Hi, I'd like you to start on a new robot. Station crews lose hours every week to moving cargo, counting stock and small upkeep jobs, and we want to show that a machine can take that over. It lives inside the cabin and floats, so it gets no legs but four arms: two hold on to the structure while the other two work, and the same arms pull it along. These are research prototypes, two a year. Flight certification comes later.

An arm has to shift a floating 15 kg bag by a metre, rest to rest, in ten seconds, anywhere it can reach. I want at least 700 mm from shoulder to fingertip. The hands must use what is made for people, such as 35 mm handrails, bag handles, latches and buttons. Dexterous handling is our research subject, so a plain clamp won't do. With its arms along its body the robot must pass an 800 mm square hatch, and it may be 1.8 m long at most. Keep it under 40 kg, so that two of us can lift it. It should work for three hours on its battery, and our chargers and lab supplies are all 48 V class. Remember that warm air doesn't rise up there.

On Earth it hangs in our lab from two straps that end in 6 mm cord loops. There it must hold an arm straight out with 1 kg in the hand. It needs a stop button that leaves every drive without power within a second. Cost matters in a middling way: spend on good drives, but don't have any specially developed. We're a small robotics lab with a prototype workshop. There's no money for production tooling, and two people do all the assembly.

The designer's answer:

**Floating loads are small, hanging ones aren't**

A metre in 10 s, rest to rest, takes 4 × 1 / 10² = 0.04 m/s², so a 15 kg bag needs only 0.6 N. What counts is the lever. With the lower hands on a rail and the bag overhead, that push acts about 2 m from the holding wrists: 1.2 N m.

The lab is harder. I budget 3.2 kg for each shoulder, 1.7 kg for an upper arm, 0.6 kg for the elbow's lower half and 1.3 kg for forearm and hand. Held straight out with 1 kg in the palm, an arm loads its shoulder with 9.81 × (1.7 × 0.18 + 0.6 × 0.40 + 1.3 × 0.55 + 1 × 0.69) = 19.1 N m. This case sizes the arm.

**A trunk that turns between the two pairs of arms**

A rigid trunk would be lighter. To face sideways, though, the robot would have to swing its whole body on the holding arms, whose wrists give under 2 N m each. I put a waist between the pairs instead: it turns 90° and leans 30° each way, with 26 N m rated on both axes. The shoulders are 420 mm apart, and the hips 334 mm apart and 502 mm lower.

The turning drive hangs under the torso. The leaning drive lies in a 100 mm block below it. The pelvis holds that block from both sides, on the drive's output in front and on a ball bearing behind, so the output doesn't carry two arms on one end.

**Shoulders: three equal drives about one centre**

Each shoulder and hip has three bought 48 V planetary drives, 92 mm across, 0.9 kg, 18 N m rated and 48 N m peak. Their axes cross in one point. That makes 12 equal units and one spare part to stock.

Two milled aluminium angles join them. The twist drive's 48 N m bends the first one's upright, 44 × 8 mm: 48,000 / (44 × 8² / 6) = 102 MPa, against a yield of about 275 MPa for 6061-T6.

**Keeping the elbow's motor off the elbow**

The same drive at the elbow would be the simple choice. It adds 0.9 × 9.81 × 0.34 = 3.0 N m at the shoulder and saves 0.3 N m of cord motor, which brings the load to 21.8 N m, a fifth above the rated 18. Even the 23 N m drives asked for below would have only 1.2 N m to spare. So two 0.26 kg motors sit 100 mm below the shoulder and pull cords, one for the elbow and one for the forearm's twist.

The elbow needs 9.81 × (0.6 × 0.06 + 1.3 × 0.22 + 1 × 0.35) = 6.6 N m. The motor's 2.5 N m on a drum of 13.75 mm effective radius pulls 182 N. On a plain hinge with a pulley of 36 mm radius, at 75% efficiency, that gives 4.9 N m, which is too little. I therefore use two pairs of cheeks that roll on each other, with their centres 70 mm apart, and a tackle of four falls on each side. Straight, the forearm gets 2.5 × 7.25 × 0.75 = 13.6 N m, and it folds through 136°. Crossed steel cords stop the cheeks from slipping, and a flat link keeps their distance.

The twist cords run over pulleys on both rolling centres to a 53 mm drum: 2.5 × 51.5 / 27.5 × 0.75 = 3.5 N m. The drum's shaft is hollow, for the hand's leads.

**Sixteen finger joints through one wrist**

Five digits with three joints each, and a thumb that also swings across the palm, make 16 joints. Sixteen small servos take up 16 × 2.0 × 3.4 × 2.6 = 283 cm³. The palm without its lugs fits in a box of 87 × 31 × 72 mm, or 194 cm³, so they stand in the forearm, in two racks of eight, and pull 0.5 mm tendons.

Each tendon has its own PTFE-lined steel housing, so bending the wrist doesn't move the fingers. The 32 housings pass the wrist as a bundle of 14.4 × 7.2 mm. The price is friction: at 0.08 and 5 rad of bends, 0.3 N m at the servo leaves 0.3 × e^(−0.4) = 0.20 N m at the joint.

A servo on the wrist's axis would stand in the housings' way. It sits higher up and drives the hand by a toothed belt, 18 to 32 teeth: 1.1 × 32 / 18 × 0.95 = 1.86 N m.

**Nylon for shape, metal where torque passes**

At two robots a year no mould pays for a frame. Torso, pelvis, arm frames, forearms and hands are PA12, printed from powder, which allows branched shapes and hollow towers in one piece. Fits don't come out of the printer, so bearing seats, pin holes and rolling tracks are bored, reamed or milled afterwards.

Screws would sink into nylon over time. Where a large drive's case is bolted to it, they clamp flanged steel sleeves in reamed holes. At 48 N m each of the six sleeves passes 48 / (6 × 0.041) = 195 N, which is 195 / (6.5 × 5) = 6 MPa on the nylon.

Hubs, shafts and the arm cords' spools are turned from aluminium, and flat pieces are cut by laser. Arm covers and forearm collars are 2 mm smoked resin prints. The fingers' silicone skins come from simple moulds, 40 a robot.

**Power, heat and the stop button**

The pack gives 48 V × 9 Ah = 432 Wh. At an estimated mean of 140 W that lasts 3.1 h. A converter makes 12 V for hands and neck. Each limb has its own fused 48 V branch and CAN bus, chained from drive to drive through sleeved loops behind the shoulder. The hand's 12 V supply and servo bus lie in the same sleeves but pass the drives uncut.

Since warm air stays put, a 60 mm fan serves the torso and a 40 mm fan each forearm.

The stop button tells the computer to brake and opens the contactor's coil circuit; 0.5 s later all 92 drives are dead. A brake chopper takes the energy that the battery can't.

**Building and opening it**

Trunk first: swing drives into torso and pelvis, then waist, electronics and covers, then neck and head. The shoulders' brackets, other drives and hubs follow. The arms are built on the bench, from the hand upward. The wrist belt is endless, so it comes up with the hand; servo, bearing post and wedge are pushed into it from the side. Finished arms go up on to the shoulder hubs and are held by four radial screws each. For service, the forearm covers unsnap by hand, the split spools retension cords and tendons, and the battery comes out in front, once chest plate and cage are off.

**Check against the brief**

The stronger drives asked for below aren't in the model that follows yet, and it can't be released without them.

- *15 kg, a metre in 10 s:* the drives meet it, 1.2 N m against 3.7 N m from two holding wrists. The grip doesn't everywhere. If both hands hold one cross rail, only friction resists turning round it: four fingers press with about 20 N and the palm presses back, which gives 40 × 0.35 × 0.0175 = 0.25 N m a hand, so at full stretch the target is missed. With the hands on rails half a metre apart in height, each takes 1.2 / 0.5 = 2.4 N, and it is met. At full stretch the controller must therefore choose such rails; if there's only one, may the metre take 20 s, which needs 4 × 15 × 2 / 20² = 0.3 of the two hands' 0.5 N m?
- *Reach 700 mm:* met, 623 + 74 + 16 + 43 + 41 = 797 mm.
- *Hatch 800 mm:* met, about 745 mm wide over the little fingers, since the upper arms must spread by 8° to pass the lower ones, and about 345 mm from face to harness loops.
- *Length 1.8 m:* met, 312 + 502 + 797 = 1,611 mm with the fingers straight.
- *40 kg:* not shown yet. It's 35 to 38 kg by estimate, so each of the eight stronger drives must weigh less than 2 / 8 = 0.25 kg more; the parts' masses must be added up before release, and the robot weighed.
- *Rails, latches, buttons:* the closed fingers form a ring of about 50 mm, enough for a 35 mm rail; handling is to be tested.
- *Three hours:* 432 / 140 = 3.1 h, but the 140 W are an estimate and may rise to only 432 / 3 = 144 W, or less as the cells age; to be measured. If the draw is higher, the pack must grow.
- *48 V class:* met, 13 cells in series charge to 13 × 4.2 = 54.6 V, as is usual for 48 V lithium chargers, and the socket bears 60 V.
- *1 kg held out:* 19.1 N m at the shoulder against 18 rated, 6.6 of 13.6 at the elbow. Four fingers need 9.81 / 4 × 0.06 = 0.15 of 0.20 N m. On estimated masses the shoulder is 6% over its rating, so this is missed as a steady load. Short holds lie within the 48 N m peak; to be tested. The two drives that lift each arm must be a bought type rated for 1.2 × 19.1 = 23 N m, since the masses are estimates, and no longer than the present one, since the battery tray is close behind the upper ones. Rings and brackets have to be adapted to it, and it's a second spare part to stock.
- *Straps:* met. A closed loop of 6 mm cord goes through an eye double, 12 mm wide, so a plain 8 mm eye wouldn't take it. Each of the two lugs therefore has an 8 mm slot, into which the loop is laid, and a 6 mm shoulder screw with a lock nut, which passes through lug and loop. Even if one strap carried all 38 kg, the screw would press on the nylon with only 38 × 9.81 / (2 × 11.1 × 6) = 2.8 MPa. While the robot hangs, the controller must keep the neck's turn within 30°, since further round the head would meet the straps; the model still allows 90°.
- *Stop within a second:* met, 0.5 s.
- *Cooling:* to be tested. The drives of shoulders, waist and upper arms have no fan, and most are bolted to nylon, which carries little heat away; what they can hold steadily in still air must be worked out from their losses first.
- *Cost:* not costed; prices for the 92 drives and the large prints must be asked for before release.
- *Pulling itself along:* 38 × 0.04 = 1.5 N is little beside one hand's 40 × 0.35 = 14 N of friction along a rail, but how far the body then swings on the wrists has to be worked out.
- *Assembly by two:* no step needs production tooling; the hours, above all for 128 tendons, have to be estimated.

One weak spot must be guarded against: no drive has a holding brake, which saves mass in orbit, but on Earth the arms sink and the hands let go after a stop. Brakes don't fit, as the upper swing drives have only 15 mm behind them, which their plugs need. So in the lab a slack cord from above catches each lifted arm, and a lanyard ties the load to the forearm. The cord hooks into a 25 mm webbing strap, buckled tight round the forearm between collar and fan; a sinking arm draws it toward the elbow if the forearm points below level, but toward the hand if it points higher. A tie of 3 mm cord, 100 mm long, therefore holds the strap to the truss plate below the elbow, which still lets the forearm twist. The lanyard, of the same cord, is looped through that plate's windows too. Four such sets must come with each robot, and no arm is lifted in the lab without one; they have yet to be added to the model. Another stays open: a stalled finger servo pulls 160 N, and its housing then presses on its nylon seat with about 43 MPa, close to what the material bears. After a second's stall the controller must therefore limit the servo to its rated 0.3 N m, which leaves 43 × 0.3 / 0.92 = 14 MPa. That doesn't help during the first second, so the housings need wider seats, or the servos a lower peak, before release.

design.py (build123d, millimetres) builds the pieces and their assembly, and ends with product, the parts list, where each made piece names the folder of its shop programs. Its other words: bodies: what moves as one, the first standing still; joins: how the copies of a body hold; joints: a tree, each at 0 in the pose drawn; flexible: thin and springy; couples: gears, screws, belts and cables; cables: drawn only; order: each copy with the way it comes from, and how far; show: about six seconds of the product at work; stands: false if it is held, hung or bolted down; mounted: what a wall, door or bench holds; yearly: how many are made in a year; spec: the ratings, loads, sizes and flows of such a product; drives: what moves each axis; tools: tool points with their payload. Part 1 of 5:

FILE: design.py
"""A legless four-armed robot for work inside a space station.

The pieces of an arm are drawn for the left one: origin at the shoulder centre, +x outward, +y backward, z up.
The four arms are alike; the right ones are mirror images.
"""
import math
from collections import defaultdict
from functools import cache

from build123d import *


# ---------------------------------------------------------------- skeleton
SHOULDER_HEIGHT = 1283.7
SHOULDER_X, HIP_X = 210, 167
WAIST_Z, LEAN_Z, HIP_DROP = -276, -358, 144  # top of the waist block and lean axis from the shoulder line; hip line under the lean axis
NOD_Z = 175
ELBOW_Z, ROLL_R = -302, 35
FOREARM_Z = ELBOW_Z - 2 * ROLL_R
WRIST_Z = -623
# An arm moves 15 kg that float, at up to 1.5 m/s2 where the push runs within 80 mm of the wrists, the holding ones too; further off, their 1.9 N m set the pace.
PAYLOAD = 15
SPREAD_POSE = {"upper left": 8, "upper right": 8, "lower left": 0, "lower right": 0}

# ---------------------------------------------------------------- clearance holes, pilots and standard parts
CLEAR = {2: 2.4, 2.5: 2.9, 3: 3.4, 4: 4.5, 5: 5.5}
HEAD_ROOM = {2: 4.4, 3: 6.4, 4: 7.6, 5: 9.4}
TAP_PILOT, TAP_CLEAR, TAP_HEAD = 2.3, 3.3, 6.2  # for ST2.9 screws in nylon
INSERT = {3: 4, 4: 5}  # holes for heat-set inserts
# The drives' screws clamp flanged steel sleeves, which pass the torque to reamed holes in the nylon: bore, outside, flange
LIMITER, LIMITER_RIM, CASE_GRIP, LEAN_GRIP = {4: (4.3, 6.5, 9), 5: (5.3, 7.5, 10.5)}, 1, 5, 11
PRINT_PLAY, LEAD_IN, SEAT_T = 0.2, 0.4, 2.5  # a side in printed pockets; chamfer of seats; nylon under a screw's head
TAP_DRILL, TAP_RUNOUT = {3: 2.5, 4: 3.3, 5: 4.2}, 2.5
PRESS, METAL_PRESS, SLIDE = 0.09, 0.02, 0.04  # bearings and sleeves in nylon; bushes, and clamped seats; play of shafts in nylon. Printed holes that fit are bored or reamed
BEARINGS = {"685": (5, 11, 5), "686": (6, 13, 5), "688": (8, 16, 5), "6800": (10, 19, 5), "6801": (12, 21, 5), "6804": (20, 32, 7), "6805": (25, 37, 7)}

# ---------------------------------------------------------------- bought drives: case, bolt circles (diameter, count) and output
JOINT_D, JOINT_L, JOINT_CAP_D, JOINT_CAP_L = 92, 41, 68, 9
JOINT_BOLTS, JOINT_OUT_BOLTS, JOINT_OUT_D, JOINT_OUT_H = (82, 6), (28, 6), 40, 3
PILOT_D, PILOT_H = 15.95, 1.5  # spigots, for the outputs' recess of 16
LEAN_D, LEAN_L, LEAN_BOLTS, LEAN_OUT_BOLTS, LEAN_OUT_D, LEAN_OUT_H = 96, 60, (82, 8), (44, 8), 56, 12
WAIST_D, WAIST_BACK_D, WAIST_BOLTS, WAIST_OUT_BOLTS = 121, 100, (84, 6), (36, 6)
WAIST_SEAT_Z, WAIST_RING_Z, WAIST_END_Z, WAIST_FLANGE = -205, -229, -258, 7
MOTOR_D, MOTOR_L, MOTOR_BOLTS, MOTOR_OUT_BOLTS = 53, 46, (45, 4), (17, 3)
SMALL_SERVO = (9.5, 24.5, 20, 23)  # from the output to the near end and the far end, width, depth
LARGE_SERVO = (11.25, 35.25, 28.5, 34)
SMALL_HORN, HORN_PEGS, LARGE_HORN, HORN_BOLTS = (16, 3), (12, 4), (20.5, 2), (16, 4)
SERVO_BACK_HOLES = [(x, y) for x in (-6, 6) for y in (4, 28)]
CAMERA_HOLES, FAN_HOLES = [(-9, -9), (9, 9)], {40: 32, 60: 50}
PIVOT, PIVOT_HEAD, PIVOT_THREAD, PIVOT_PLAY = (6, 12), (10, 4.5), (5, 9.5), 0.1  # ISO 7379 shoulder screw, diameter and length of each part
PIVOT_BUSH, PIVOT_RIM, PIVOT_STAND, GLUE_PLAY = (9, 13.5), (11, 1), 8.6, 0.05  # its bush and the flange of that; from the screw's head to the nylon
PLUG, ANGLE_PLUG = (14, 6, 5), (12, 8)  # a drive's socket; length and height of the low plug on a twist actuator

# ---------------------------------------------------------------- limb roots and shoulder brackets
ROOT_D, ROOT_W, ROOT_FLANGE, ROOT_BORE, ROOT_LUG, RING_RIB_D = 119, 29, 8, 70, (16, 20), 8
SWING_WAY_IN = 116  # an upper swing actuator goes in from the middle of the chest
ROOT_FACE = 61  # from the shoulder centre to the ring's outer face
SWING_LOOP = [(-104, 180, -44), (-66, 218, -16), (-20, 194, 8)]  # the harness behind the shoulder: with the arm swung right up, it passes under the ring and still hangs slack
BRACKET_T, BRACKET_RING_D, BRACKET_BORE, BRACKET_W, BRACKET_FILLET = 8, 94, 68, 44, 3
BRACKET_IN, BRACKET_BOSS = 52, 66  # the upright's inner face and its boss, from the ring's centre
ROOT_BRACKET_H, DRUM_BRACKET_H = 69, 28  # from the ring's underside to the boss
BRACKET_CBORE, BRACKET_CSK, BRACKET_KNEE, BRACKET_BLEND = 4.2, 9, 44, 11
DRUM_SEAT_Z = BRACKET_T - DRUM_BRACKET_H
HUB_D, HUB_L, HUB_SCREW_DROP, HUB_SCREW_ANGLES, HUB_THREAD = 44, 22, 15, (0, 60, 120, 180), 11
HUB_SLEEVE, HUB_SPOT = (5.3, 10, 12), 2  # steel spacers that stand in spot faces and carry the arm like dowels
HUB_Z = DRUM_SEAT_Z - JOINT_OUT_H
HUB_PROFILE = [(0, PILOT_H), (PILOT_D / 2 - 0.4, PILOT_H), (PILOT_D / 2, PILOT_H - 0.4), (PILOT_D / 2, 0), (HUB_D / 2 - 0.5, 0), (HUB_D / 2, -0.5),
               (HUB_D / 2, 1 - HUB_L), (HUB_D / 2 - 1, -HUB_L), (0, -HUB_L)]

# ---------------------------------------------------------------- upper arm; rows are z, x from, x to, y from, y to, fullness
ARM_ROWS = [(-33, -30, 30, -30, 30, 2), (-48, -47, 48, -34, 32, 2.6), (-63, -58, 63, -37, 33, 3.4), (-86, -60, 68, -41, 33, 4), (-115, -64, 73, -43, 33, 4),
            (-145, -64, 74, -43, 33, 4), (-170, -58, 68, -42, 34, 4), (-196, -46, 54, -38, 35, 4), (-222, -39, 45, -33, 37, 4), (-250, -36, 39, -28, 38, 4),
            (-280, -35, 35, -22, 40, 4.5), (-304, -35, 35, -18, 42, 4.5)]
ARM_WALL, ARM_NECK_D, ARM_NECK_DROP = 6, 66, 2
COVER_ROWS = [(-38, -46, 45, -38, 38, 2.5), (-52, -59, 60, -42, 40, 3), (-66, -66, 70, -45, 41, 3.5), (-90, -69, 75, -49, 42, 4), (-140, -71, 79, -50, 42, 4),
              (-170, -65, 75, -49, 43, 4), (-200, -53, 61, -44, 44, 4), (-230, -45, 50, -38, 45, 4), (-260, -42, 44, -32, 47, 4.5), (-300, -42, 42, -26, 52, 5),
              (-320, -39, 39, -24, 53, 5), (-338, -26, 26, -22, 53, 5)]
COVER_WALL, COVER_SEAM_Z = 2, -140  # the back cover is split there to fit the resin printer
FRONT_POSTS = [(-34, -152, -42), (44, -152, -42), (4, -186, -40)]  # x, z, y of the seat
MOTOR_POSTS = [(-14, -62, 34), (22, -62, 34), (4, -133, 35)]
BACK_POSTS = [(4, -152, 35), (-28, -290, 43), (28, -290, 43)]
COVER_POSTS, POST_D, POST_L = FRONT_POSTS + MOTOR_POSTS + BACK_POSTS, 9, 10
FRONT_COVER_SIDE = [(-60, -45), (-24, -45, 6), (-16, -72, 30), (-14, -160, 60), (-2, -244, 9), (-60, -244)]
FRONT_COVER_NOTCH = [(-29, -250), (-27, -218, 6), (2, -219, 20), (33, -212, 6), (35, -250)]
MOTOR_COVER_SIDE = [(60, -46), (26, -46, 6), (14, -70, 20), (14, COVER_SEAM_Z + 0.2), (60, COVER_SEAM_Z + 0.2)]
BACK_COVER_SIDE = [(60, COVER_SEAM_Z), (14, COVER_SEAM_Z), (28, -210, 80), (32, -300, 40), (40, -333, 6), (60, -333)]
FRONT_WINDOWS = [[(-8, -137), (5, -136), (6, -148), (2, -160), (-6, -157)], [(-22, -150), (-15, -163), (-17, -186), (-29, -184), (-38, -168)],
                 [(20, -162), (38, -166), (40, -182), (27, -196), (17, -184)], [(-6, -204), (5, -198), (14, -205), (6, -214), (-4, -215)],
                 [(-25, -222), (-14, -218), (-12, -228), (-20, -244), (-26, -240)], [(11, -228), (22, -216), (32, -216), (31, -238), (24, -247)]]
BACK_WINDOWS = [[(-14, -136), (-4, -135), (-5, -160), (-20, -166), (-24, -150)], [(16, -142), (38, -140), (42, -160), (24, -182), (12, -168)],
                [(-12, -186), (4, -180), (20, -200), (6, -218), (-16, -208)], [(-22, -226), (4, -228), (26, -214), (24, -250), (16, -276), (-18, -274)]]
SIDE_WINDOWS = [[(-2, -134), (12, -128), (14, -150), (4, -168), (-8, -160)], [(-24, -158), (-14, -172), (-14, -196), (-24, -186)],
                [(20, -172), (23, -188), (10, -198), (6, -184)], [(21, -208), (27, -236), (29, -272), (20, -266), (6, -238), (8, -214)], [(-16, -214), (-5, -212), (-4, -240), (-14, -236)]]
FORK_OUTLINE = [(-22, -244, 5), (-16, -270, 8), (4, -273, 8), (19, -292, 12), (36, -316, 4), (43, -309, 4), (40, -278, 6), (24, -276, 6), (2, -244, 5)]
ARM_END = [(-40, -256), (-14, -256), (0, -266), (36, -296), (36, -330), (-40, -330)]
FORK_GAP = [(-45, -250), (8, -250), (37, -281), (50, -281), (50, -330), (-45, -330)]
FORK_X, FORK_BOLTS, FORK_SEAT, FORK_EYE_Z = 36, [(-8, -262), (27, -287)], 30, -258
FORK_TIP, FORK_TIP_HOLE = (37, -307), (3, 7, 1)  # a spot-faced hole in each prong's end: bore, diameter and depth of the face
FORK_FIT, FORK_HEAD_ROOM, FORK_TIE_D = 7.98, 10.5, 11  # two of the elbow's axles are the fork's fitted bolts, in holes that are reamed 8 H7
EYELET, EYELET_RIM = (2.2, 4.5, 6), (6, 1)  # polished ceramic, wherever a drive cord changes its way: bore, outside, length; flange
LEAD_CLIP, LEAD_CLIP_SIZE = (4, 20, -190), (13, 7)  # holds the hand's two leads behind the cords
MOTOR_X, MOTOR_Z, MOTOR_SEAT_Y, MOTOR_PLATE = (-25, 33), -100, 34, 6  # elbow motor inboard, forearm motor outboard
MOTORS = [(x, MOTOR_Z) for x in MOTOR_X]
HAND_SOCKET, HAND_SOCKET_AT = (14, 10), (sum(MOTOR_X) / 2, MOTOR_Z - 21.5)  # between the motors, for the hand's 12 V and servo bus
BRIDGE_Y, BRIDGE_T, BRIDGE_CUP_D, BRIDGE_SCREWS = -35, 5, 26, [(x, z) for x in (-15, 23) for z in (-67, -133)]
SPOOL_D, SPOOL_RIM_D, SPOOL_W, SPOOL_RIM, SPOOL_SHAFT_D, SPOOL_L = 26, 30, 18, 2, 9.99, 58
SPOOL_HUB_D, SPOOL_HUB_L, CORD_HOLE, SPOOL_KNOT = 22, 8, 1.8, (5, 9, 12)  # a pocket for the cord's knot: diameter, radius, depth
SPOOL_PILOT, SPOOL_RECESS, SPOOL_THREAD, SPOOL_CSK, TOMMY_HOLE = (7.95, 3), (8, 3.5), 10, 7.1, (4, 6)  # diameters and depths
SPOOL_TOP, HALF_L, SPOOL_COLLAR_D, SPOOL_HALF_BORE = SPOOL_W + SPOOL_PILOT[1], SPOOL_L - SPOOL_W, 12, 5.3
SPOOL_PROFILE = [(0, SPOOL_TOP), (SPOOL_PILOT[0] / 2 - 0.4, SPOOL_TOP), (SPOOL_PILOT[0] / 2, SPOOL_TOP - 0.4), (SPOOL_PILOT[0] / 2, SPOOL_W), (SPOOL_RIM_D / 2, SPOOL_W),
                 (SPOOL_RIM_D / 2, 0), (0, 0)]
BRIDGE_SEAT_Y = MOTOR_SEAT_Y - 3 - SPOOL_L
SPOOL_HALF_PROFILE = [(0, HALF_L), (SPOOL_SHAFT_D / 2 - 0.4, HALF_L), (SPOOL_SHAFT_D / 2, HALF_L - 0.4), (SPOOL_SHAFT_D / 2, HALF_L - 5.5), (SPOOL_COLLAR_D / 2, HALF_L - 5.5),
                      (SPOOL_COLLAR_D / 2, SPOOL_W + SPOOL_HUB_L), (SPOOL_HUB_D / 2, SPOOL_W + SPOOL_HUB_L), (SPOOL_HUB_D / 2, SPOOL_W), (SPOOL_RIM_D / 2, SPOOL_W),
                      (SPOOL_RIM_D / 2, 0), (0, 0)]
SPOOL_GROOVE = (SPOOL_D, SPOOL_RIM, SPOOL_W - SPOOL_RIM)  # root diameter, from, to
# The elbow's half has its drum at the far end, over the front eyelet, so that both cords wind level: they run less than 2 degrees askew.
LONG_DRUM, SPOOL_ANCHOR = HALF_L - SPOOL_W - 6, 4  # where that drum starts; a cord's hole, from the start of its drum
LONG_HALF_PROFILE = SPOOL_HALF_PROFILE[:5] + [(SPOOL_COLLAR_D / 2, LONG_DRUM + SPOOL_W), (SPOOL_RIM_D / 2, LONG_DRUM + SPOOL_W), (SPOOL_RIM_D / 2, 0), (0, 0)]
LONG_HALF_GROOVES = [(SPOOL_HUB_D, SPOOL_RIM, LONG_DRUM), (SPOOL_D, LONG_DRUM + SPOOL_RIM, LONG_DRUM + SPOOL_W - SPOOL_RIM)]

# ---------------------------------------------------------------- rolling elbow; places are y, z from a rolling centre
CHEEK_IN, CHEEK_OUT, TRACK_RADIUS, AXLE_BOSS_D = 7.5, 24, ROLL_R - 0.02, 10.5
CHEEK_RECESS = [(-27, 16, 3), (-27, -27, 27), (4, -27, 3), (16, -18, 3), (16, -10, 3), (-10, 16, 3)]
CHEEK_RIB, CHEEK_HOLES, RECESS_DEPTH = [(-8, -5), (-5, -8), (-18.5, -21.5), (-21.5, -18.5)], [(-23, 6), (0, -23)], 3
KNUCKLE_TAIL = [(TRACK_RADIUS, 19, 10), (5, 49, 8), (-15, 49, 8), (-TRACK_RADIUS, 34, 11)]
KNUCKLE_ARCH, ARCH_W, ARCH_OPENING = [(-30, 34), (-26, 51.5), (-22, 51.5), (-22, 34)], 26, 45  # over the front sheaves
SHEAVE_AT, SHEAVE_D, SHEAVE_W, SHEAVE_PITCH, SHEAVE_PLAY = (25, 26), 16.5, 4, 4.1, 0.3
SHEAVE_BUSH, SHEAVE_AXLE_L, SHEAVE_SEAT = (6.03, 8), 30, 15.1  # ISO 3547 wrapped bush on a shoulder screw
SHEAVE_BORE = SHEAVE_BUSH[1] - METAL_PRESS
SHEAVE_ROOT, SHEAVE_FLOOR, SHEAVE_FLANK = 12, 1, 25  # a V groove, one and a half cords deep: diameter and width of its floor, angle of a flank
SHEAVE_MOUTH = SHEAVE_FLOOR + (SHEAVE_D - SHEAVE_ROOT) * math.tan(math.radians(SHEAVE_FLANK))
# Upper and lower sheaves are staggered, so each fall moves over by half a pitch: 6.5 degrees on the shortest, which clears the rim. The last lane is the horn's.
CORD_LANES = [SHEAVE_PITCH * (1 - k / 2) for k in range(5)]
HORN_LIP, KNOT_REACH, KNOT_POCKET, TIE_D = (15, 0.8), 11, (4.5, 6), 9  # the dead end's knot lies so far from the horn's axis
FAIRLEADS = [(-18.5, 40, (-23, -8)), (19, 13, (15, 27))]  # y and z of the eyelet, and its web from y to y
BAND_X, BAND_D, BAND_END = (13, 19), 1.5, 22
NIPPLE, NIPPLE_AT = (6, 6), (11, -29.5)  # the barrel on one end of a crossed cord
STUD, STUD_Y, STUD_FROM, STUD_LUG = (3, 30), -35.5, 9, (10, 4, 8)  # the stud on its other end; the lug's width, its reach past the stud, its height
WASHER, LOCK_NUT = (3.2, 7, 0.5), (6.35, 1.5)
LINK_T, LINK_R, LINK_WAIST, LINK_PLAY = 5, 12, 16, 0.3
LINK_BUSH = (8.03, 10)  # ISO 3547 wrapped bush
LINK_BORE = LINK_BUSH[1] - METAL_PRESS
AXLE_D, AXLE_BORE, AXLE_L, AXLE_THREAD = 7.99, 8 + SLIDE, 59.9, 12
AXLE_PROFILE = [(0, AXLE_L), (AXLE_D / 2 - 0.4, AXLE_L), (AXLE_D / 2, AXLE_L - 0.4), (AXLE_D / 2, 0.4), (AXLE_D / 2 - 0.4, 0), (0, 0)]
PULLEY_X, PULLEY_D, PULLEY_W, PULLEY_LIP_D, PULLEY_GROOVE = 25, 30, 8, 13, (27, 4, 6)
PULLEY_BORE = BEARINGS["688"][1] - 0.01  # N7
PULLEY_SEAT = [(PULLEY_BORE / 2 + 0.3, PULLEY_W), (PULLEY_BORE / 2, PULLEY_W - 0.3), (PULLEY_BORE / 2, PULLEY_W - BEARINGS["688"][2])]
CORD_D = 1.5
CORD_R = (PULLEY_GROOVE[0] + CORD_D) / 2
ROLLER_D, ROLLER_W, ROLLER_BORE, ROLLER_GROOVE = 15, 4.5, 8.1, (12.5, 1.25, 3.25)
THIRD_PULLEY, GUIDE_ROLLER, CLAMP_BOLT, CLAMP_SEAT = (28, -46), (34.5, -73), (-23.5, -58), 16
TWIST_BEARINGS_Z, DRUM_TOP_Z, TOWER_TOP_Z = (-422, -444), -447, -460
BASE_TOP, BASE_FLOOR, BASE_FRONT, BASE_BACK, BASE_SLIT = -37, DRUM_TOP_Z + 2 - FOREARM_Z, -31, 42, 0.4
BASE_TAIL = [(TRACK_RADIUS, 8, 20), (BASE_BACK, -8, 20), (BASE_BACK, BASE_TOP - 4), (BASE_FRONT, BASE_TOP - 4), (-TRACK_RADIUS, BASE_TOP + 4, 8)]
BASE_HOUSING = [(BASE_BACK, BASE_TOP), (BASE_BACK, BASE_FLOOR - 7, 6), (27.5, BASE_FLOOR - 7, 6), (27.5, BASE_FLOOR), (BASE_FRONT, BASE_FLOOR, 3), (BASE_FRONT, BASE_TOP)]
TWIST_SHAFT_D, TWIST_BORE, TWIST_DRUM_D, TWIST_SHAFT_TOP, TWIST_BOLTS = 24.99, 18, 53, 49, (43, 4)
TWIST_PROFILE = [(0, TWIST_SHAFT_TOP), (TWIST_SHAFT_D / 2 - 0.7, TWIST_SHAFT_TOP), (TWIST_SHAFT_D / 2, TWIST_SHAFT_TOP - 0.7), (TWIST_SHAFT_D / 2, 16), (14.25, 16), (14.25, 13),
                 (TWIST_DRUM_D / 2, 13), (TWIST_DRUM_D / 2, 0), (0, 0)]
TWIST_GROOVES = [(50, 3, 5), (50, 7, 9), (23.9, 45, 46.3)]  # two cord grooves; DIN 471 groove for a shaft of 25
TWIST_CSK = 7.1
TWIST_STOP, TWIST_LUG_W, TWIST_STOP_Y = (31, 39), 8, 6  # a lug on the tower meets one on each base half at 93 degrees: radii, width, the latter's face
TRUSS_Y, TRUSS_T, TRUSS_SIZE, TRUSS_Z, TRUSS_HOLES = 48, 3, (48, 92), -412, [(x, z) for x in (-15, 15) for z in (-22, 26)]
TRUSS_R, TRUSS_WINDOW_R = 2, 1
TRUSS_WINDOWS = [[(-19, 41), (19, 41), (0, 28)], [(-19, 19), (0, 23), (-3, 15), (-19, 4)], [(19, 19), (4, 21), (19, 4)], [(0, 13), (16, -2), (-16, -2)],
                 [(-19, -6), (-3, -6), (-19, -16)], [(19, -6), (3, -6), (19, -16)], [(0, -10), (9, -17), (0, -31), (-9, -17)], [(-19, -41), (19, -41), (10, -33), (-10, -33)]]
COLLAR_ROWS = [(-336, -34, 34, -40, 55, 4.5), (-352, -40, 40, -42, 54, 4.5), (-385, -43, 43, -44, 52, 4.2), (-425, -47, 47, -46, 51, 3.6), (-459, -47, 47, -47, 49, 3)]
COLLAR_SLOPE = [(-70, -418), (-18, -416, 14), (2, -394, 10), (44, -339, 6), (70, -339), (70, -330), (-70, -330)]
COLLAR_POSTS = [(-8, -407), (8, -430)]
ELBOW_TRAVEL, TACKLE_FALLS = 136, 4
LINK_TRAVEL, SHEAVE_ANGLE = math.radians(ELBOW_TRAVEL / 2), math.atan2(SHEAVE_AT[1], SHEAVE_AT[0])
TACKLE_STROKE = TACKLE_FALLS * 2 * math.hypot(*SHEAVE_AT) * (math.sin(SHEAVE_ANGLE) + math.sin(LINK_TRAVEL - SHEAVE_ANGLE))
ELBOW_RATIO = TACKLE_STROKE / ((SPOOL_D + CORD_D) / 2) / LINK_TRAVEL  # spool to link
FOREARM_RATIO = (TWIST_GROOVES[0][0] + CORD_D) / (SPOOL_D + CORD_D)

# ---------------------------------------------------------------- forearm tower; sections are z, width, depth, corner radius, and how far the hollow's lies above
TOWER_W, TOWER_D, TOWER_R, TOWER_WALL, TOWER_SIDE = 92, 104, 26, 3, 24
BAY_TOP, BAY_BOTTOM, NOSE_Z = -484, -590, -618
TOWER_INSIDE, SERVO_PLAY, TENDON_SLOT = TOWER_W / 2 - TOWER_WALL, 0.15, (26, 11)
TOWER_SECTIONS = [(TOWER_TOP_Z, 91, 91, 45, -7), (-473, 91.8, 101, 31, -2), (BAY_TOP + 2, TOWER_W, TOWER_D, TOWER_R, 0), (BAY_BOTTOM - 2, TOWER_W, TOWER_D, TOWER_R, 1),
                  (-598, 89, 97, 25, 1.5), (-603, 82, 82, 22, 2), (NOSE_Z, 58, 18, 6, 2.5)]
RACK_Y, RACK_FLOOR, RACK_DEPTH, RACK_FLANGE_Y = 14.4, 2.1, 20, 20.2
SERVO_X, SERVO_ROWS = 10.5, [-497 - 22 * k for k in range(4)]
SERVO_FACE_Y = RACK_Y + RACK_FLOOR + SMALL_SERVO[3]
RACK_SCREWS = [(x, z) for x in (-39.8, 39.8) for z in (-491, -581)]
CATCH_Z, CATCH = (-505, -528), [(-0.15, 32), (-0.15, 18.2), (0.78, 18.2), (-0.5, 14.8), (-1.55, 14.8), (-1.55, 30), (-1, 33)]  # from the inside of the wall
SERVICE_WINDOW = (-43.8, -30.2, -60, -33.5, -527, -501)
SIDE_HOLES, SIDE_RECESSES, LAMP_HOLE = [(-12, -587), (12, -587)], [(10.5, -490), (-8.5, -500)], (-11, -515)  # on the fan's side, as y, z
GRILLE_RINGS, GRILLE_BAR = [(19.5, 16.5), (15, 11.5)], 1.6
WINDER_D, WINDER_CORE, WINDER_H, WINDER_GROOVES, WINDER_GROOVE_W = 14, 11, 6.5, (1.4, 5), 1.2
WINDER_SPLIT, WINDER_SEAT, WINDER_TEETH, WINDER_TOOTH, WINDER_KNOT = 2.8, 4.4, 20, (5, 6.8, 1.2, 0.8), (2.2, 3.5)  # a tooth's radii, foot and height; a knot's pocket and its radius
# Each tendon, a braid, has a Bowden housing of its own from its rack to its finger: close-wound steel coil, PTFE-lined, with bell-mouthed brass ferrules
TENDON_D, LINER_D, LINER_PITCH, LINER_FRICTION = 0.5, 1.6, 1.8, 0.08
LINER_SEAT, LINER_EYE = (2.5, 3), (1.2, 2.2)  # a ferrule's seat: diameter, depth; the eye beyond it, which the tendon doesn't touch: diameter at both ends
WINDER_PEG = (1.8, 1.6)  # diameter and length; as printed, all four go into the horn's holes of 2.1
WINDER_R = (WINDER_CORE + TENDON_D) / 2
COMB_W, COMB_Y, COMB_BOTTOM, COMB_LEVELS = 54, 49.4, -583, (43.9, 47.3)
COMB_X = {1: (23.2, 23.2, 19.8, 16.4), -1: (-4.8, -1.4, 2, 5.4)}  # seats for each row's outer and inner tendon, fanned so that they clear the winders below
BELT_X, BELT_W, BELT_T, BELT_PITCH, BELT_PITCH_LINE, DRIVE_TEETH, WRIST_TEETH = 17, 9, 1.2, 3, 0.38, 18, 32  # 3MGT
BELT_SPAN, BELT_GROOVE = 62.65, (1.85, 1.2)  # for a belt of 67 teeth; width and depth of a pulley's grooves
WRIST_SERVO_AT, FAN_Z, FAN_SIZE = (11.5, WRIST_Z + BELT_SPAN), -557, (40, 6)
POST_X, POST_T, POST_TOP, POST_PIN, PINION_BEARING_X = 28.5, 5, 14, (5, 12), 21  # the post whose pin carries the pinion under the belt
PINION_START = BELT_X - WRIST_SERVO_AT[0] - LARGE_HORN[1] - 0.3
PINION_L, PINION_SEAT = PINION_START + BELT_W + 1.8, PINION_BEARING_X - WRIST_SERVO_AT[0] - LARGE_HORN[1]
PINION_FLANGE_D = 18
WEDGE_L, WEDGE_H, WEDGE_SLOPE, WEDGE_SCREW, WEDGE_NOTCH = 18, 8, 1 / 8, (10, -577.5), (3.4, 1.5)  # lifts wrist servo and post by 0.6 each way
WEDGE_X = (2 * WEDGE_SCREW[0] - POST_X - POST_T, POST_X + POST_T)
WEDGE_NECK = (BELT_X - 2, POST_X - 0.2, 7)  # passes between the belt's strands: from, to, width
SERVO_DROP, SERVO_SHIFT, POST_SHIFT, WEDGE_SHIFT = 5, 11, 7.5, 17  # the wrist servo goes in so much lower, and it, the post and the wedge so far to one side of the belt
RACK_LUG, RACK_LUG_FOOT = (3, 2.4), -572  # lugs behind the wrist servo and the post: thickness, height
BEAM_Y, BEAM_Z = 19, (-596, -584)
EAR_X, EAR_R, EAR_LIP = (29, 36), 10, 1
PIVOT_X = EAR_X[0] + EAR_LIP + BEARINGS["686"][2] + PIVOT_PLAY
EAR_SIDE = [(4 - TOWER_SIDE, BAY_BOTTOM - 3), (TOWER_SIDE - 4, BAY_BOTTOM - 3), (EAR_R - 1, WRIST_Z - EAR_R, EAR_R - 2), (1 - EAR_R, WRIST_Z - EAR_R, EAR_R - 2)]
EAR_FRONT = [(TOWER_W / 2 - 0.5, BAY_BOTTOM), (TOWER_W / 2 - 0.5, BAY_BOTTOM - 4), (EAR_X[1], WRIST_Z + 9), (EAR_X[1], WRIST_Z - 12)]
HAND_BOARD, HAND_BOARD_Y, HAND_BOARD_Z, HAND_BOARD_HOLES = (72, 34), 2, -503, [(-31, 10), (31, 10)]
HAND_INLET, HAND_BUS, HAND_FAN_PLUG, HAND_OUTLETS = (0, 17), (-13, 9), (-21, 9), [(x, -10.5) for x in range(-28, 29, 7)]  # the inlet lies flat, its mouth at the upper edge

# ---------------------------------------------------------------- hand, from the wrist axis; the thumb is on the -x side, the palm looks backward
PALM_ROWS = [(-4, -25, 28, -6.5, 5, 4), (-14, -28, 31, -11.5, 10.5, 3.2), (-24, -34, 34, -16, 13, 2.8), (-40, -41, 40, -18, 13, 2.8), (-53, -41, 45, -16, 12, 2.8),
             (-64, -37, 46, -12, 10, 3.2), (-76, -34, 44, -8, 8, 4)]
PALM_PLATE = [(-16, -15, 3), (22, -15, 4), (31, -34, 30), (42, -52, 12), (42, -59, 3), (29, -60.5, 8), (20, -70, 7), (9, -69.5, 10), (-3.5, -77, 9), (-15, -70, 12), (-32, -70.5, 4),
              (-32, -42, 3), (-16, -39, 3)]
PALM_ROOM = [(-10, -12), (12, -12), (15, -21, 4), (27, -29, 6), (35.5, -38.5), (39.2, -45.5), (29.5, -46.9), (24, -47.5, 2), (24, -55.8), (13, -56.2), (2, -63), (-9, -63), (-9.5, -51, 3),
             (-18, -51, 3), (-19, -57.4), (-30.3, -56.6), (-31, -36, 4), (-25, -16, 3)]  # the housings fan out in it to the fingers' roots
PALM_ROOM_Y, PALM_MOUTH = 5, (24, 8)
PALM_HATCH = [(-13, -19.5), (13, -19.5), (15, -25), (27, -33), (28, -44), (13, -53), (-4, -59), (-8.5, -58), (-9, -50.5), (-18.5, -50.5), (-19.5, -55), (-28, -54), (-28, -44),
              (-13, -41)]
PALM_HOLLOW = [(-24, -30), (0, -22), (22, -32), (18, -46), (0, -54), (-24, -48)]
PALM_FACES_X = (PIVOT_STAND - PIVOT_X, PIVOT_X - PIVOT_STAND)  # of the lug on the thumb's side and of the pulley
PALM_LUG_X, PALM_LUG_R, PALM_SEAT_Y, PALM_SCREWS = 13, 8, 9, [(19.5, -21), (-13.5, -55.5)]
# Each digit: root x and z, fan angle, first segment, and the bend of its two joints as it hangs.
FINGERS = {"index": (-25.5, -68, -4, "long", 22, 8), "middle": (-3.5, -74, 0, "long", 8, 28), "ring": (19, -67, 2, "long", 10, 34), "little": (37, -57, 8, "short", 18, 34)}
THUMB_AT, THUMB_AZIMUTH, THUMB_ROOT, THUMB_TILT, THUMB_BEND = (-27, 17, -24), 24, (22, -11), 45, (18, 48)
THUMB_SWIVEL, THUMB_PIN_L, THUMB_STUB_L = (6.3, 7), 24, 10  # radius and half height; over both lugs; each of its two pins
# The thumb's six housings cross the swivel in a throat on its axis, between those pins, and spread out to its root
THUMB_THROAT, THUMB_THROAT_H = [(10.5, -6.5), (2.7, 0, 3), (5, 8), (5, 20)], 3.6
THUMB_ROOM = [(-7, -1.8), (2.5, -1.8), (10.7, -6.7), (17.7, 0.3), (14, 4), (11, 4), (11, 2.5), (2.5, 1.8), (-7, 1.8)]
THUMB_NECK, THUMB_SHOULDER = [(0, -7), (11, -7), (18, 1), (9, 3.5), (0, 3.5)], [(6.5, -7), (9, -9), (20, 2), (18, 3.5), (6.5, 3.5)]
THUMB_TRACK_Z, THUMB_KNOT, THUMB_LUG = 4.9, (1.9, 7.6), (4.2, 10)  # the swivel's own tendons are knotted in a lug over the neck
SEGMENT = {"long": 43, "short": 35}
KNUCKLE_L, JOINT_R, TONGUE_W, FINGER_W, FINGER_PLAY = 16, 6.5, 9, 15.6, 0.3
PIN_D, PIN_L, PIN_SEAT, PIN_BORE = 2.5, 16, 2.43, 2.58  # plain hardened pins, pressed into the ears; these and the running bores are reamed
TRACK_X, TIP_TRACK_X, TRACK_W, TRACK_R, SPREAD_TONGUE, SPREAD_R = 3.1, 2.3, 1.1, 5.5, 6.6, 6.3
TENDON_R = TRACK_R + TENDON_D / 2
# A digit's housings end above its spread axis, and the bending tendons run on free to the first joint. Each joint has one on either side of that axis, so that spreading
# takes from the one what it gives to the other: the loop keeps its length within 0.2
ROOT_MOUTH, SPREAD_SLANT, LITTLE_SLANT = (3.7, 3.4, 8), 18, 15  # where they end; how far the spreading ones lean, and all those of the little finger
ROOT_TOP = ROOT_MOUTH[2] + LINER_SEAT[1]
ROOT_RELIEF, KNUCKLE_WINDOW = [(4.2, JOINT_R + 0.2), (5.5, -JOINT_R - 0.5)], (9.4, 4.2, 5.6)  # room for them in the ears, as y, z; in the knuckle: width, from y, to y
IDLER_D, IDLER_W, IDLER_BORE, IDLER_GROOVE, IDLER_PLAY = 12.6, 3, 2.55, (1.6, 2.4), 0.25  # on the first joint's pin, for the tip's tendons; its groove's floor and mouth
THROAT_D, THROAT_Z, KNOT_D = 1, -6.3, 2.8  # a tendon ends behind its pulley: through a throat, and knotted in a pocket
SEGMENT_KNOT, TIP_KNOT, SPREAD_KNOT = (-3, (-3, -11.6)), (-1, (1.3, -11)), (6.4, -11.5)  # the throat's y and the pocket's y, z; the knuckle's pocket, as x, z
BONE, SKIN, TIP_BONE, TIP_TILT, SKIN_GRIP = (13.2, 13, 2.5), (16.6, 17, 5.5), (8, 5.5, 2), 13, 0.6  # width, depth, corner radius; the skins are moulded so much too small
SKIN_RELIEF_D = 2 * JOINT_R + 1.8
TIP_ROWS = [(-4, -8.2, 8.2, -8.2, 8.2, 2.8), (-14, -8.2, 8.2, -7.5, 9, 2.6), (-22, -8, 8, -4.5, 11.5, 2.4), (-31, -7.8, 7.8, 1, 16.5, 2.3), (-37, -6.8, 6.8, 6.5, 19, 2.2),
            (-40, -4.6, 4.6, 10.5, 18.5, 2), (-41.3, -1.5, 1.5, 13.8, 16.4, 2)]

# ---------------------------------------------------------------- torso, from the middle of the shoulder line; struts are x, y, z, thickness
CROWN_D, CROWN_Z, CROWN_BOSS, CROWN_BOSS_ANGLE = 94, (61, 98), (10, 12, 3), 35
COLLAR_STRUT = [(16, -30, 81, 30), (44, -43, 61, 23), (71, -53, 38, 21), (90, -55, 17, 23), (93, -56, -10, 17), (90, -54, -50, 16), (88, -50, -90, 18), (88, -47, -140, 16)]
TOP_STRUT = [(26, -16, 82, 30), (62, -28, 82, 24), (91, -33, 73, 26), (113, -35, 54, 27), (133, -37, 31, 25)]
LINK_STRUTS = [[(80, -53, 28, 19), (95, -46, 44, 15), (106, -35, 61, 23)], [(90, -55, 14, 20), (108, -56, 7, 11), (130, -51, 0, 16)]]
FRONT_STRUTS = [[(135, -36, -34, 21), (115, -45, -70, 15), (97, -47, -112, 18), (86, -45, -155, 22), (68, -38, -191, 23), (44, -28, -214, 25)],
                [(46, -42, 58, 19), (53, -36, 70, 15), (58, -27, 82, 21)], [(85, -44, -158, 19), (100, -25, -146, 11), (109, -1, -124, 16)]]
SIDE_STRUT = [(134, 0, -50, 19), (117, 0, -82, 18), (110, 0, -120, 20), (99, 0, -165, 22), (77, 0, -201, 23), (48, 0, -216, 22)]
BACK_STRUTS = [[(135, 37, -35, 20), (119, 46, -82, 20), (109, 47, -122, 30), (95, 44, -162, 28), (73, 38, -196, 22), (44, 28, -215, 22)],
               [(112, 46, -108, 17), (113, 24, -126, 12), (102, 1, -155, 17)], [(88, 50, -84, 15), (94, 48, -112, 19), (92, 45, -150, 17)]]
YOKE_WEB = [(30, 94), (96, 89, 20), (126, 54), (126, 48), (92, 48), (80, 62, 10), (30, 62)]
SHOULDER_WEB = [(50, 66), (62, 78), (92, 70), (120, 44), (120, 31), (84, 31)]
STRAP_LUG, STRAP_SLOT, NECK_LEAD_Y, NECK_LEAD_W = (98, 14, 100), (8, 10), 42, 10  # the screw that holds a strap's cord loop; the loop's slot: width, and depth under that screw's axis
CHEST_CURVE = [(-44, 68), (-57, 53), (-69, 26), (-72, 0), (-70, -48), (-64, -84), (-54, -160), (-51, -206)]
CHEST_OUTLINE = [(20, 66, 8), (48, 41, 30), (86, 22, 4), (86, -36, 14), (73, -62, 20), (74, -163, 10), (49, -179, 10), (32, -201, 28)]
CHEST_T, CHEST_SCREWS = 4, [(81, -4, -67.5), (57, -198, -47)]  # x, z, y of the seat
BACK_Y, BACK_OUTLINE = (66, 92), [(44, 52, 20), (86, 16, 14), (86, -30, 20), (76, -160, 30), (62, -208, 14)]
STOP_AT, BACK_FAN_AT, CHARGE_AT, SWITCH_AT, FUSE_AT, FUSE_L = (0, 14), (0, -110), (0, -180), (34, -176), (-34, -176), 30
BACK_WALL, BACK_EDGE, STOP_D, CHARGE_D, BACK_FAN, BACK_FAN_BOSS = 3, 9, 22, 16, (60, 10), 9
VENT_W, BACK_VENTS = 4, [(x, -30 - 8 * k) for x in (-40, 40) for k in range(4)]
TRAY_Y, TRAY_T = 4, 4
TRAY_OUTLINE = [(28, 56, 5), (64, 30, 8), (76, 4, 10), (76, -158, 10), (42, -192, 5)]
TRAY_SCREWS = [(way * x, z) for x, z in ((22, 48), (35, -186)) for way in (-1, 1)]
TRAY_PORTS = [(-48, -166, 22), (48, -166, 22), (0, 45, 13)]  # x, z, diameter: each passes the largest plug of its leads
GROMMET_WALL, GROMMET_LIP = 1.5, 1
BATTERY, BATTERY_Z, CAGE_SCREWS = (144, 46, 152), -64, [(x, z) for x in (-30, 30) for z in (21, -149)]
# The pack's sockets, as x, depth, width, height: drives; computer and stop circuit; charging; switch
BATTERY_SOCKETS = [(60, 16, 16, 8), (65, 31, 8, 6), (55, 31, 7, 5), (46, 31, 6, 4)]
CAGE_W, CAGE_WALL, CAGE_FLANGE, BATTERY_PAD = 76, 2.5, 4.5, (120, 130, 2)  # foam of 3, as squeezed
POWER_BOARD, POWER_BOARD_Z, POWER_BOARD_HOLES, SPACER_H = (124, 48), (6, -46), [(x, y) for x in (-57, 57) for y in (-19, 19)], 7
BOARD_T, BOARD_HOLE, POWER_INLET, POWER_OUTLETS = 1.6, 3.2, (52, 0), [(x, -14) for x in range(-47, 26, 12)]
INLET_PITCH = {48: 7.2, 12: 14}  # a plug on the one board, two screw terminals on the other
TERMINALS, TERMINAL_HOLE = [(POWER_INLET[0], POWER_INLET[1] + way * INLET_PITCH[12] / 2) for way in (1, -1)], 4.3
# Flanged modules: x, z, the way that they face, width, height, depth, sockets. All but the last stand on the tray.
MODULES = {"Computer": (-26, -113, 1, 100, 62, 32, 7), "Converter": (53, -113, 1, 46, 62, 26, 3), "Contactor": (0, -176, 1, 40, 26, 36, 3),
           "Bus interface": (0, -167, -1, 50, 22, 16, 3), "Inertial unit": (0, 32, -1, 22, 8, 10, 1), "Brake chopper": (-52, -110, -1, 30, 62, 14, 2)}
TRAY_MODULES = list(MODULES)[:-1]
MODULE_FLANGE, SOCKET_PITCH, CHOPPER_BOSS = 4.5, 12, 11

# ---------------------------------------------------------------- waist block and pelvis, from the lean axis
BLOCK, BLOCK_WALL, BLOCK_TOP = 100, 8, WAIST_Z - LEAN_Z
BLOCK_ARCH, BLOCK_HOLE = 64, (41, 70)
BLOCK_BROW, BROW_ARC_D, BROW_T = [(BLOCK / 2 - 1.5, BLOCK_TOP - 1.5, 3), (BLOCK / 2 - 1.5, 60, 25), (35, 40)], 108, 3
BLOCK_ROOF, BLOCK_PORT, SPREADER = 14, (-24, 52, 18), (52, 20, 3)  # the lead's hole: x, z, diameter; the plate under the screws: outside, bore, thickness
PELVIS_IN, PELVIS_OUT, PELVIS_BOSS_D = 54, 70, 60
PELVIS_FRONT_PLATE = [(27, -10), (39, -46, 20), (5, -84, 6)]
PELVIS_BACK_PLATE = [(27, -6), (50, -14, 10), (52, -36, 8), (22, -52, 10), (5, -70, 4)]
PELVIS_TIES = [(24, -58, -117), (29, 59, -97)]
PELVIS_FRONT = [[(14, -62, -18, 15), (33, -62, -48, 15), (57, -50, -76, 15), (88, -24, -96, 19)], [(-30, -62, -52, 15), (-2, -61, -86, 15), (40, -58, -110, 12), (86, -51, -132, 15)]]
PELVIS_BACK = [[(20, 63, 2, 14), (50, 63, -11, 17), (69, 52, -46, 18), (82, 32, -76, 16), (90, 14, -93, 18)], [(-14, 62, -48, 14), (20, 60, -74, 16), (55, 54, -97, 14), (86, 44, -116, 16)],
               [(24, 62, -36, 13), (44, 58, -68, 11), (62, 52, -101, 9)]]
STUB_D, STUB_BORE, STUB_L, STUB_FLANGE, STUB_BOLTS = 19.99, 20.2, 28, (52, 4), (40, 4)
STUB_PROFILE = [(0, STUB_L), (STUB_D / 2 - 0.7, STUB_L), (STUB_D / 2, STUB_L - 0.7), (STUB_D / 2, 0), (STUB_FLANGE[0] / 2 - 0.5, 0), (STUB_FLANGE[0] / 2, -0.5),
                (STUB_FLANGE[0] / 2, -STUB_FLANGE[1]), (0, -STUB_FLANGE[1])]

# ---------------------------------------------------------------- neck and head, from the shoulder line
NECK_PLATE_D, NECK_SCREWS, NECK_BEARING_Z = 71, [(x, y) for x in (-23, 23) for y in (-17, 17)], 107

NECK_PLATE_PROFILE = [(12, 0), (NECK_PLATE_D / 2, 0), (NECK_PLATE_D / 2, 11), (NECK_PLATE_D / 2 - 1, 12), (21, 12), (18, 16), (9, 16), (9, 9), (12, 9)]
NECK_PLATE_TOP, NECK_SCREW_SEAT, NECK_NOTCH = CROWN_Z[1] + 16, 7, (14, 8, 9)  # the notches in the rim: length, width, level
NECK_BASE, NECK_HUB_D, NECK_HUB_L = (72, 34, 9), 18, 16
STALK_D, STALK_BORE, STALK_L, STALK_FLANGE, STALK_PIN, STALK_PIN_D = 11.99, 12 + SLIDE, 38, 4.1, 27, 3
STALK_PROFILE = [(0, STALK_L), (STALK_D / 2 - 0.5, STALK_L), (STALK_D / 2, STALK_L - 0.5), (STALK_D / 2, STALK_FLANGE), (10.5, STALK_FLANGE), (10.5, 0), (0, 0)]
STALK_Z = CROWN_Z[1] + LARGE_HORN[1]
NOD_FACE_X, NOD_BEARING_X, NOD_PIN_X = -1, -31, -29
NOD_PIVOT_X, NECK_FLOOR = -NECK_BASE[0] / 2 - PIVOT_PLAY, NOD_Z - LARGE_SERVO[1] - 0.15
HEAD_ROWS = [(156, -10, 10, -68, -52, 2), (160, -23, 23, -81, -34, 2), (168, -34, 34, -92, -8, 2), (180, -45, 45, -101, 22, 2.1), (205, -61, 61, -112, 56, 2.2), (232, -73, 73, -121, 66, 2.2),
             (254, -77, 77, -122, 63, 2.2), (272, -74, 74, -111, 54, 2.1), (287, -63, 63, -94, 39, 2), (300, -45, 45, -72, 18, 2), (308, -26, 26, -52, -3, 2), (312, -6, 6, -33, -22, 2)]
HEAD_WALL = 2.5
HEAD_ARCH = [(-56, 150), (-44, 190, 60), (-10, 272, 9), (26, 222, 40), (40, 197, 12), (90, 197), (90, 150)]
EYE_X, EYE_Z, EYE_D, CAMERA_Y = 30, 221, 19, -86
HEAD_SCREWS, HEAD_SEAT_Z = [(-30, -46), (30, -46)], 266
CARRIER_HUB_D, CARRIER_T, WING_T = 25, 4, 7
CARRIER_ARM = [(4, NOD_Z + 9), (-40, EYE_Z + 2, 10), (-40, HEAD_SEAT_Z - 1), (-52, HEAD_SEAT_Z - 1), (-58, EYE_Z + 10, 10), (CAMERA_Y + 1, EYE_Z + 10), (CAMERA_Y + 1, EYE_Z - 8),
               (-56, EYE_Z - 8, 10), (-8, NOD_Z - 7)]

CUT = Mode.SUBTRACT


# ================================================================ features
def rod(d, a, b, end_d=None):
    """A round bar or cone from point a to point b."""
    a, b = Vector(a), Vector(b)
    plane = Plane(a, z_dir=b - a)
    return Solid.make_cylinder(d / 2, (b - a).length, plane) if end_d is None else Solid.make_cone(d / 2, end_d / 2, (b - a).length, plane)


def spot(axis, level, u, v):
    """The point at that level along an axis; u and v are the two other coordinates in the order x, y, z."""
    return {"X": (level, u, v), "Y": (u, level, v), "Z": (u, v, level)}[axis]


def rods(axis, a, b, d, places=((0, 0),)):
    """Round bars along an axis from level a to level b."""
    return [rod(d, spot(axis, a, *p), spot(axis, b, *p)) for p in places]


def flat_list(shapes):
    return [shape for entry in shapes for shape in (entry if isinstance(entry, list) else [entry])]


def cut(*shapes):
    add(flat_list(shapes), mode=CUT)


def grow(*shapes):
    """Joins shapes to a sculpted body."""
    add(flat_list(shapes), clean=False)


def carve(*shapes):
    """Cuts shapes from a sculpted body."""
    add(flat_list(shapes), mode=CUT, clean=False)


def bearing_seat(size, axis, mouth, floor, places=((0, 0),)):
    """A seat in nylon, with its lead-in."""
    d, inside = BEARINGS[size][1] - PRESS, mouth + math.copysign(LEAD_IN, floor - mouth)
    return rods(axis, mouth, floor, d, places) + [rod(d + 2 * LEAD_IN, spot(axis, mouth, *p), spot(axis, inside, *p), d) for p in places]


def pivot_hole(head, way, places=((0, 0),)):
    """For the bush of a shoulder screw along x, whose head bears at that level and whose tip points that way."""
    face = head + way * PIVOT_STAND
    return rods("X", face - way, face + way * (PIVOT_BUSH[1] + 2), PIVOT_BUSH[0] + GLUE_PLAY, places)


def limiter_holes(size, axis, face, grip, mouth, places):
    """For flanged sleeves that stand on a drive's face; flange and head lie in a counterbore that runs out at mouth."""
    _, outside, flange = LIMITER[size]
    floor = face + math.copysign(grip, mouth - face)
    return rods(axis, face, floor, outside - PRESS, places) + rods(axis, floor, mouth, flange + 0.5, places)


def block(x0, x1, y0, y1, z0, z1):
    low, high = Vector(min(x0, x1), min(y0, y1), min(z0, z1)), Vector(max(x0, x1), max(y0, y1), max(z0, z1))
    return Solid.make_box(*(high - low), Plane(low))


def corners(points, r=0):
    """Start, middle, end and radius of each corner of a polygon of (u, v) or (u, v, radius)."""
    out = []
    for before, here, after in zip(points[-1:] + points[:-1], points, points[1:] + points[:1]):
        radius, p = here[2] if len(here) > 2 else r, Vector(here[:2])
        u, v = (Vector(before[:2]) - p).normalized(), (Vector(after[:2]) - p).normalized()
        half = math.radians(u.get_angle(v)) / 2
        leg, middle = radius / math.tan(half), radius / math.sin(half) - radius
        out.append((p + u * leg, p + (u + v).normalized() * middle, p + v * leg, radius) if radius else (p, p, p, 0))
    return out


def outline(axis, level, points, r=0):
    """A closed sketch with rounded corners, square to an axis."""
    bends = [[spot(axis, level, p.X, p.Y) for p in c[:3]] + [c[3]] for c in corners(points, r)]
    edges = []
    for (a, m, b, radius), following in zip(bends, bends[1:] + bends[:1]):
        if radius:
            edges.append(Edge.make_three_point_arc(a, m, b))
        if math.dist(b, following[0]) > 1e-6:
            edges.append(Edge.make_line(b, following[0]))
    return Wire(edges)


def slab(axis, a, b, points, r=0):
    """That sketch, extruded from level a to level b."""
    return Solid.extrude(Face(outline(axis, a, points, r)), Vector(spot(axis, b - a, 0, 0)))


def window(axis, a, b, points):
    """A smooth closed curve through the points, extruded from level a to level b."""
    curve = Edge.make_spline([Vector(spot(axis, a, *p)) for p in points], periodic=True)
    return Solid.extrude(Face(Wire([curve])), Vector(spot(axis, b - a, 0, 0)))


def oblong(w, h, u=0, v=0):
    return [(u - w / 2, v - h / 2), (u + w / 2, v - h / 2), (u + w / 2, v + h / 2), (u - w / 2, v + h / 2)]


def both(half):
    """An outline from its +x half."""
    return half + [(-p[0], *p[1:]) for p in half[::-1]]


def paired(rows):
    """Each row, and its mirror image in x."""
    return [(side * row[0], *row[1:]) for row in rows for side in (1, -1)]


def circle(pattern, start=0, centre=(0, 0)):
    """The places of a bolt circle (diameter, count)."""
    d, count = pattern
    turns = [math.radians(start + 360 * k / count) for k in range(count)]
    return [(centre[0] + d / 2 * math.cos(t), centre[1] + d / 2 * math.sin(t)) for t in turns]


def turned(profile, grooves=()):
    """A profile of (r, z) revolved about z, less square grooves (root diameter, from, to)."""
    with BuildPart() as body:
        with BuildSketch(Plane.XZ):
            Polygon(*profile, align=None)
            for root, a, b in grooves:
                with Locations((root / 2, a)):
                    Rectangle(20, b - a, align=Align.MIN, mode=CUT)
        revolve(axis=Axis.Z)
    return body.part


def evened(rows, steps, count):
    """Rows at even steps, on curves that pass through the given ones and never overshoot them."""
    rates = [[(v - u) / h for u, v in zip(a, b)] for a, b, h in zip(rows, rows[1:], steps)]
    slopes = [rates[0], *([2 * p * q / (p + q) if p * q > 0 else 0 for p, q in zip(a, b)] for a, b in zip(rates, rates[1:])), rates[-1]]
    out = []
    for i in range(count):
        s, k = i * sum(steps) / (count - 1), 0
        while k < len(steps) - 1 and s > steps[k]:
            s, k = s - steps[k], k + 1
        t, h = s / steps[k], steps[k]
        out.append([(1 + 2 * t) * (1 - t) ** 2 * a + t * (1 - t) ** 2 * h * p + t * t * (3 - 2 * t) * b + t * t * (t - 1) * h * q
                    for a, b, p, q in zip(rows[k], rows[k + 1], slopes[k], slopes[k + 1])])
    return out


def section(z, x0, x1, y0, y1, n):
    """A level oval; n is 2 for an ellipse and 5 for a nearly square one."""
    points = []
    for k in range(24):
        c, s = math.cos(math.radians(15 * k + 90)), math.sin(math.radians(15 * k + 90))
        reach = (abs(c) ** n + abs(s) ** n) ** (-1 / n)
        points.append(Vector((x0 + x1) / 2 + (x1 - x0) / 2 * c * reach, (y0 + y1) / 2 + (y1 - y0) / 2 * s * reach, z))
    return Wire([Edge.make_spline(points, periodic=True, parameters=list(range(25)))])


def sculpted(rows, wall=0, closed=False):
    """A smooth body through rows of ovals. With a wall, the room inside it, which runs out past open ends."""
    steps = [math.hypot(b[0] - a[0], max(abs(v - u) for u, v in zip(a[1:5], b[1:5]))) for a, b in zip(rows, rows[1:])]
    rows = evened(rows, steps, 22)
    if wall:
        inner = []
        for a, row, b in zip(rows[:1] + rows, rows, rows[1:] + rows[-1:]):
            rise, growth = b[0] - a[0], [b[i] - a[i] for i in range(1, 5)]
            if closed:
                spread = (growth[1] - growth[0] + growth[3] - growth[2]) / 4
                lift, insets = wall * spread / math.hypot(rise, spread), [wall * rise / math.hypot(rise, spread)] * 4
            else:
                lift, insets = 0, [wall * math.hypot(1, g / rise) for g in growth]
            inner.append([row[0] + lift, *(v + way * d for v, way, d in zip(row[1:5], (1, -1, 1, -1), insets)), row[5]])
        if not closed:
            inner[0][0], inner[-1][0] = inner[0][0] + 1, inner[-1][0] - 1
        rows = inner
    return Solid.make_loft([section(*row) for row in rows])


def strut(knots):
    """A grown branch: round sections along a curve through (x, y, z, thickness)."""
    path = Edge.make_spline([Vector(k[:3]) for k in knots])
    steps = [math.dist(a[:3], b[:3]) for a, b in zip(knots, knots[1:])]
    count = max(6, round(path.length / 14))
    across, rings = Vector(0.3, 1, 0.1), []
    for k, row in enumerate(evened(knots, steps, count)):
        ahead = path.tangent_at(k / (count - 1))
        across = (across - ahead * across.dot(ahead)).normalized()
        rings.append(Wire.make_circle(row[3] / 2, Plane(path.position_at(k / (count - 1)), across, ahead)))
    return Solid.make_loft(rings)


def behind(knots):
    return [(x, -y, z, d) for x, y, z, d in knots]


def mirrored(piece):
    with BuildPart() as part:
        add(piece)
        mirror(about=Plane.YZ, mode=Mode.REPLACE)
    return part.part


def nut_pocket(a, b, y, z):
    """Takes an M5 nut, along x."""
    return slab("X", a, b, circle((9.5, 6), 0, (y, z)))


def socket(level, u, v, w=PLUG[0], h=PLUG[1]):
    """A keyed socket in a face that looks along -z."""
    return slab("Z", level - 1, level + PLUG[2], [(u - w / 2, v - h / 2), (u + w / 2 - 2, v - h / 2), (u + w / 2, v - h / 2 + 2), (u + w / 2, v + h / 2), (u - w / 2, v + h / 2)])


# ================================================================ bought parts
@cache
def make_cap_screw(d, length):
    head = {2: 3.8, 2.5: 4.5, 3: 5.5, 4: 7, 5: 8.5}[d]
    with BuildPart() as part:
        add(turned([(0, d), (head / 2 - d / 10, d), (head / 2, 0.9 * d), (head / 2, 0), (d / 2, 0), (d / 2, -length), (0, -length)]))
        cut(slab("Z", d / 2, d, circle((0.9 * d, 6))))
    return part.part


@cache
def make_button_screw(d, length):
    with BuildPart() as part:
        add(turned([(0, 0.55 * d), (0.4 * d, 0.55 * d), (0.85 * d, 0.22 * d), (0.95 * d, 0.08 * d), (0.95 * d, 0), (d / 2, 0), (d / 2, -length), (0, -length)]))
        cut(slab("Z", d / 5, d, circle((0.7 * d, 6))))
    return part.part


@cache
def make_countersunk_screw(d, length):
    with BuildPart() as part:
        add(turned([(0, 0), (1.12 * d, 0), (d / 2, -0.62 * d), (d / 2, -length), (0, -length)]))
        cut(slab("Z", -0.45 * d, 0, circle((0.7 * d, 6))))
    return part.part


@cache
def make_tapping_screw(length):
    with BuildPart() as part:
        add(turned([(0, 2.4), (1.8, 2.4), (2.75, 1.4), (2.75, 0), (1.45, 0), (1.45, 2.3 - length), (0.3, -length), (0, -length)]))
        cut(block(-1.4, 1.4, -0.3, 0.3, 1.2, 3), block(-0.3, 0.3, -1.4, 1.4, 1.2, 3))
    return part.part


@cache
def make_set_screw(d, length):
    with BuildPart() as part:
        add(rods("Z", -length, 0, d))
        cut(slab("Z", -2, 0, circle((0.55 * d, 6))))
    return part.part


@cache
def make_nut(d):
    """With a nylon insert."""
    across, hexagon, height = {3: (6.35, 2.4, 4), 5: (9.2, 4.7, 6.2)}[d]
    with BuildPart() as part:
        add([slab("Z", 0, hexagon, circle((across, 6))), rod(0.82 * across, (0, 0, hexagon), (0, 0, height), 0.7 * across)])
        cut(rods("Z", 0, height, d))
    return part.part


@cache
def make_thin_nut():
    with BuildPart() as part:
        add(slab("Z", 0, LOCK_NUT[1], circle((LOCK_NUT[0], 6))))
        cut(rods("Z", 0, LOCK_NUT[1], STUD[0]))
    return part.part
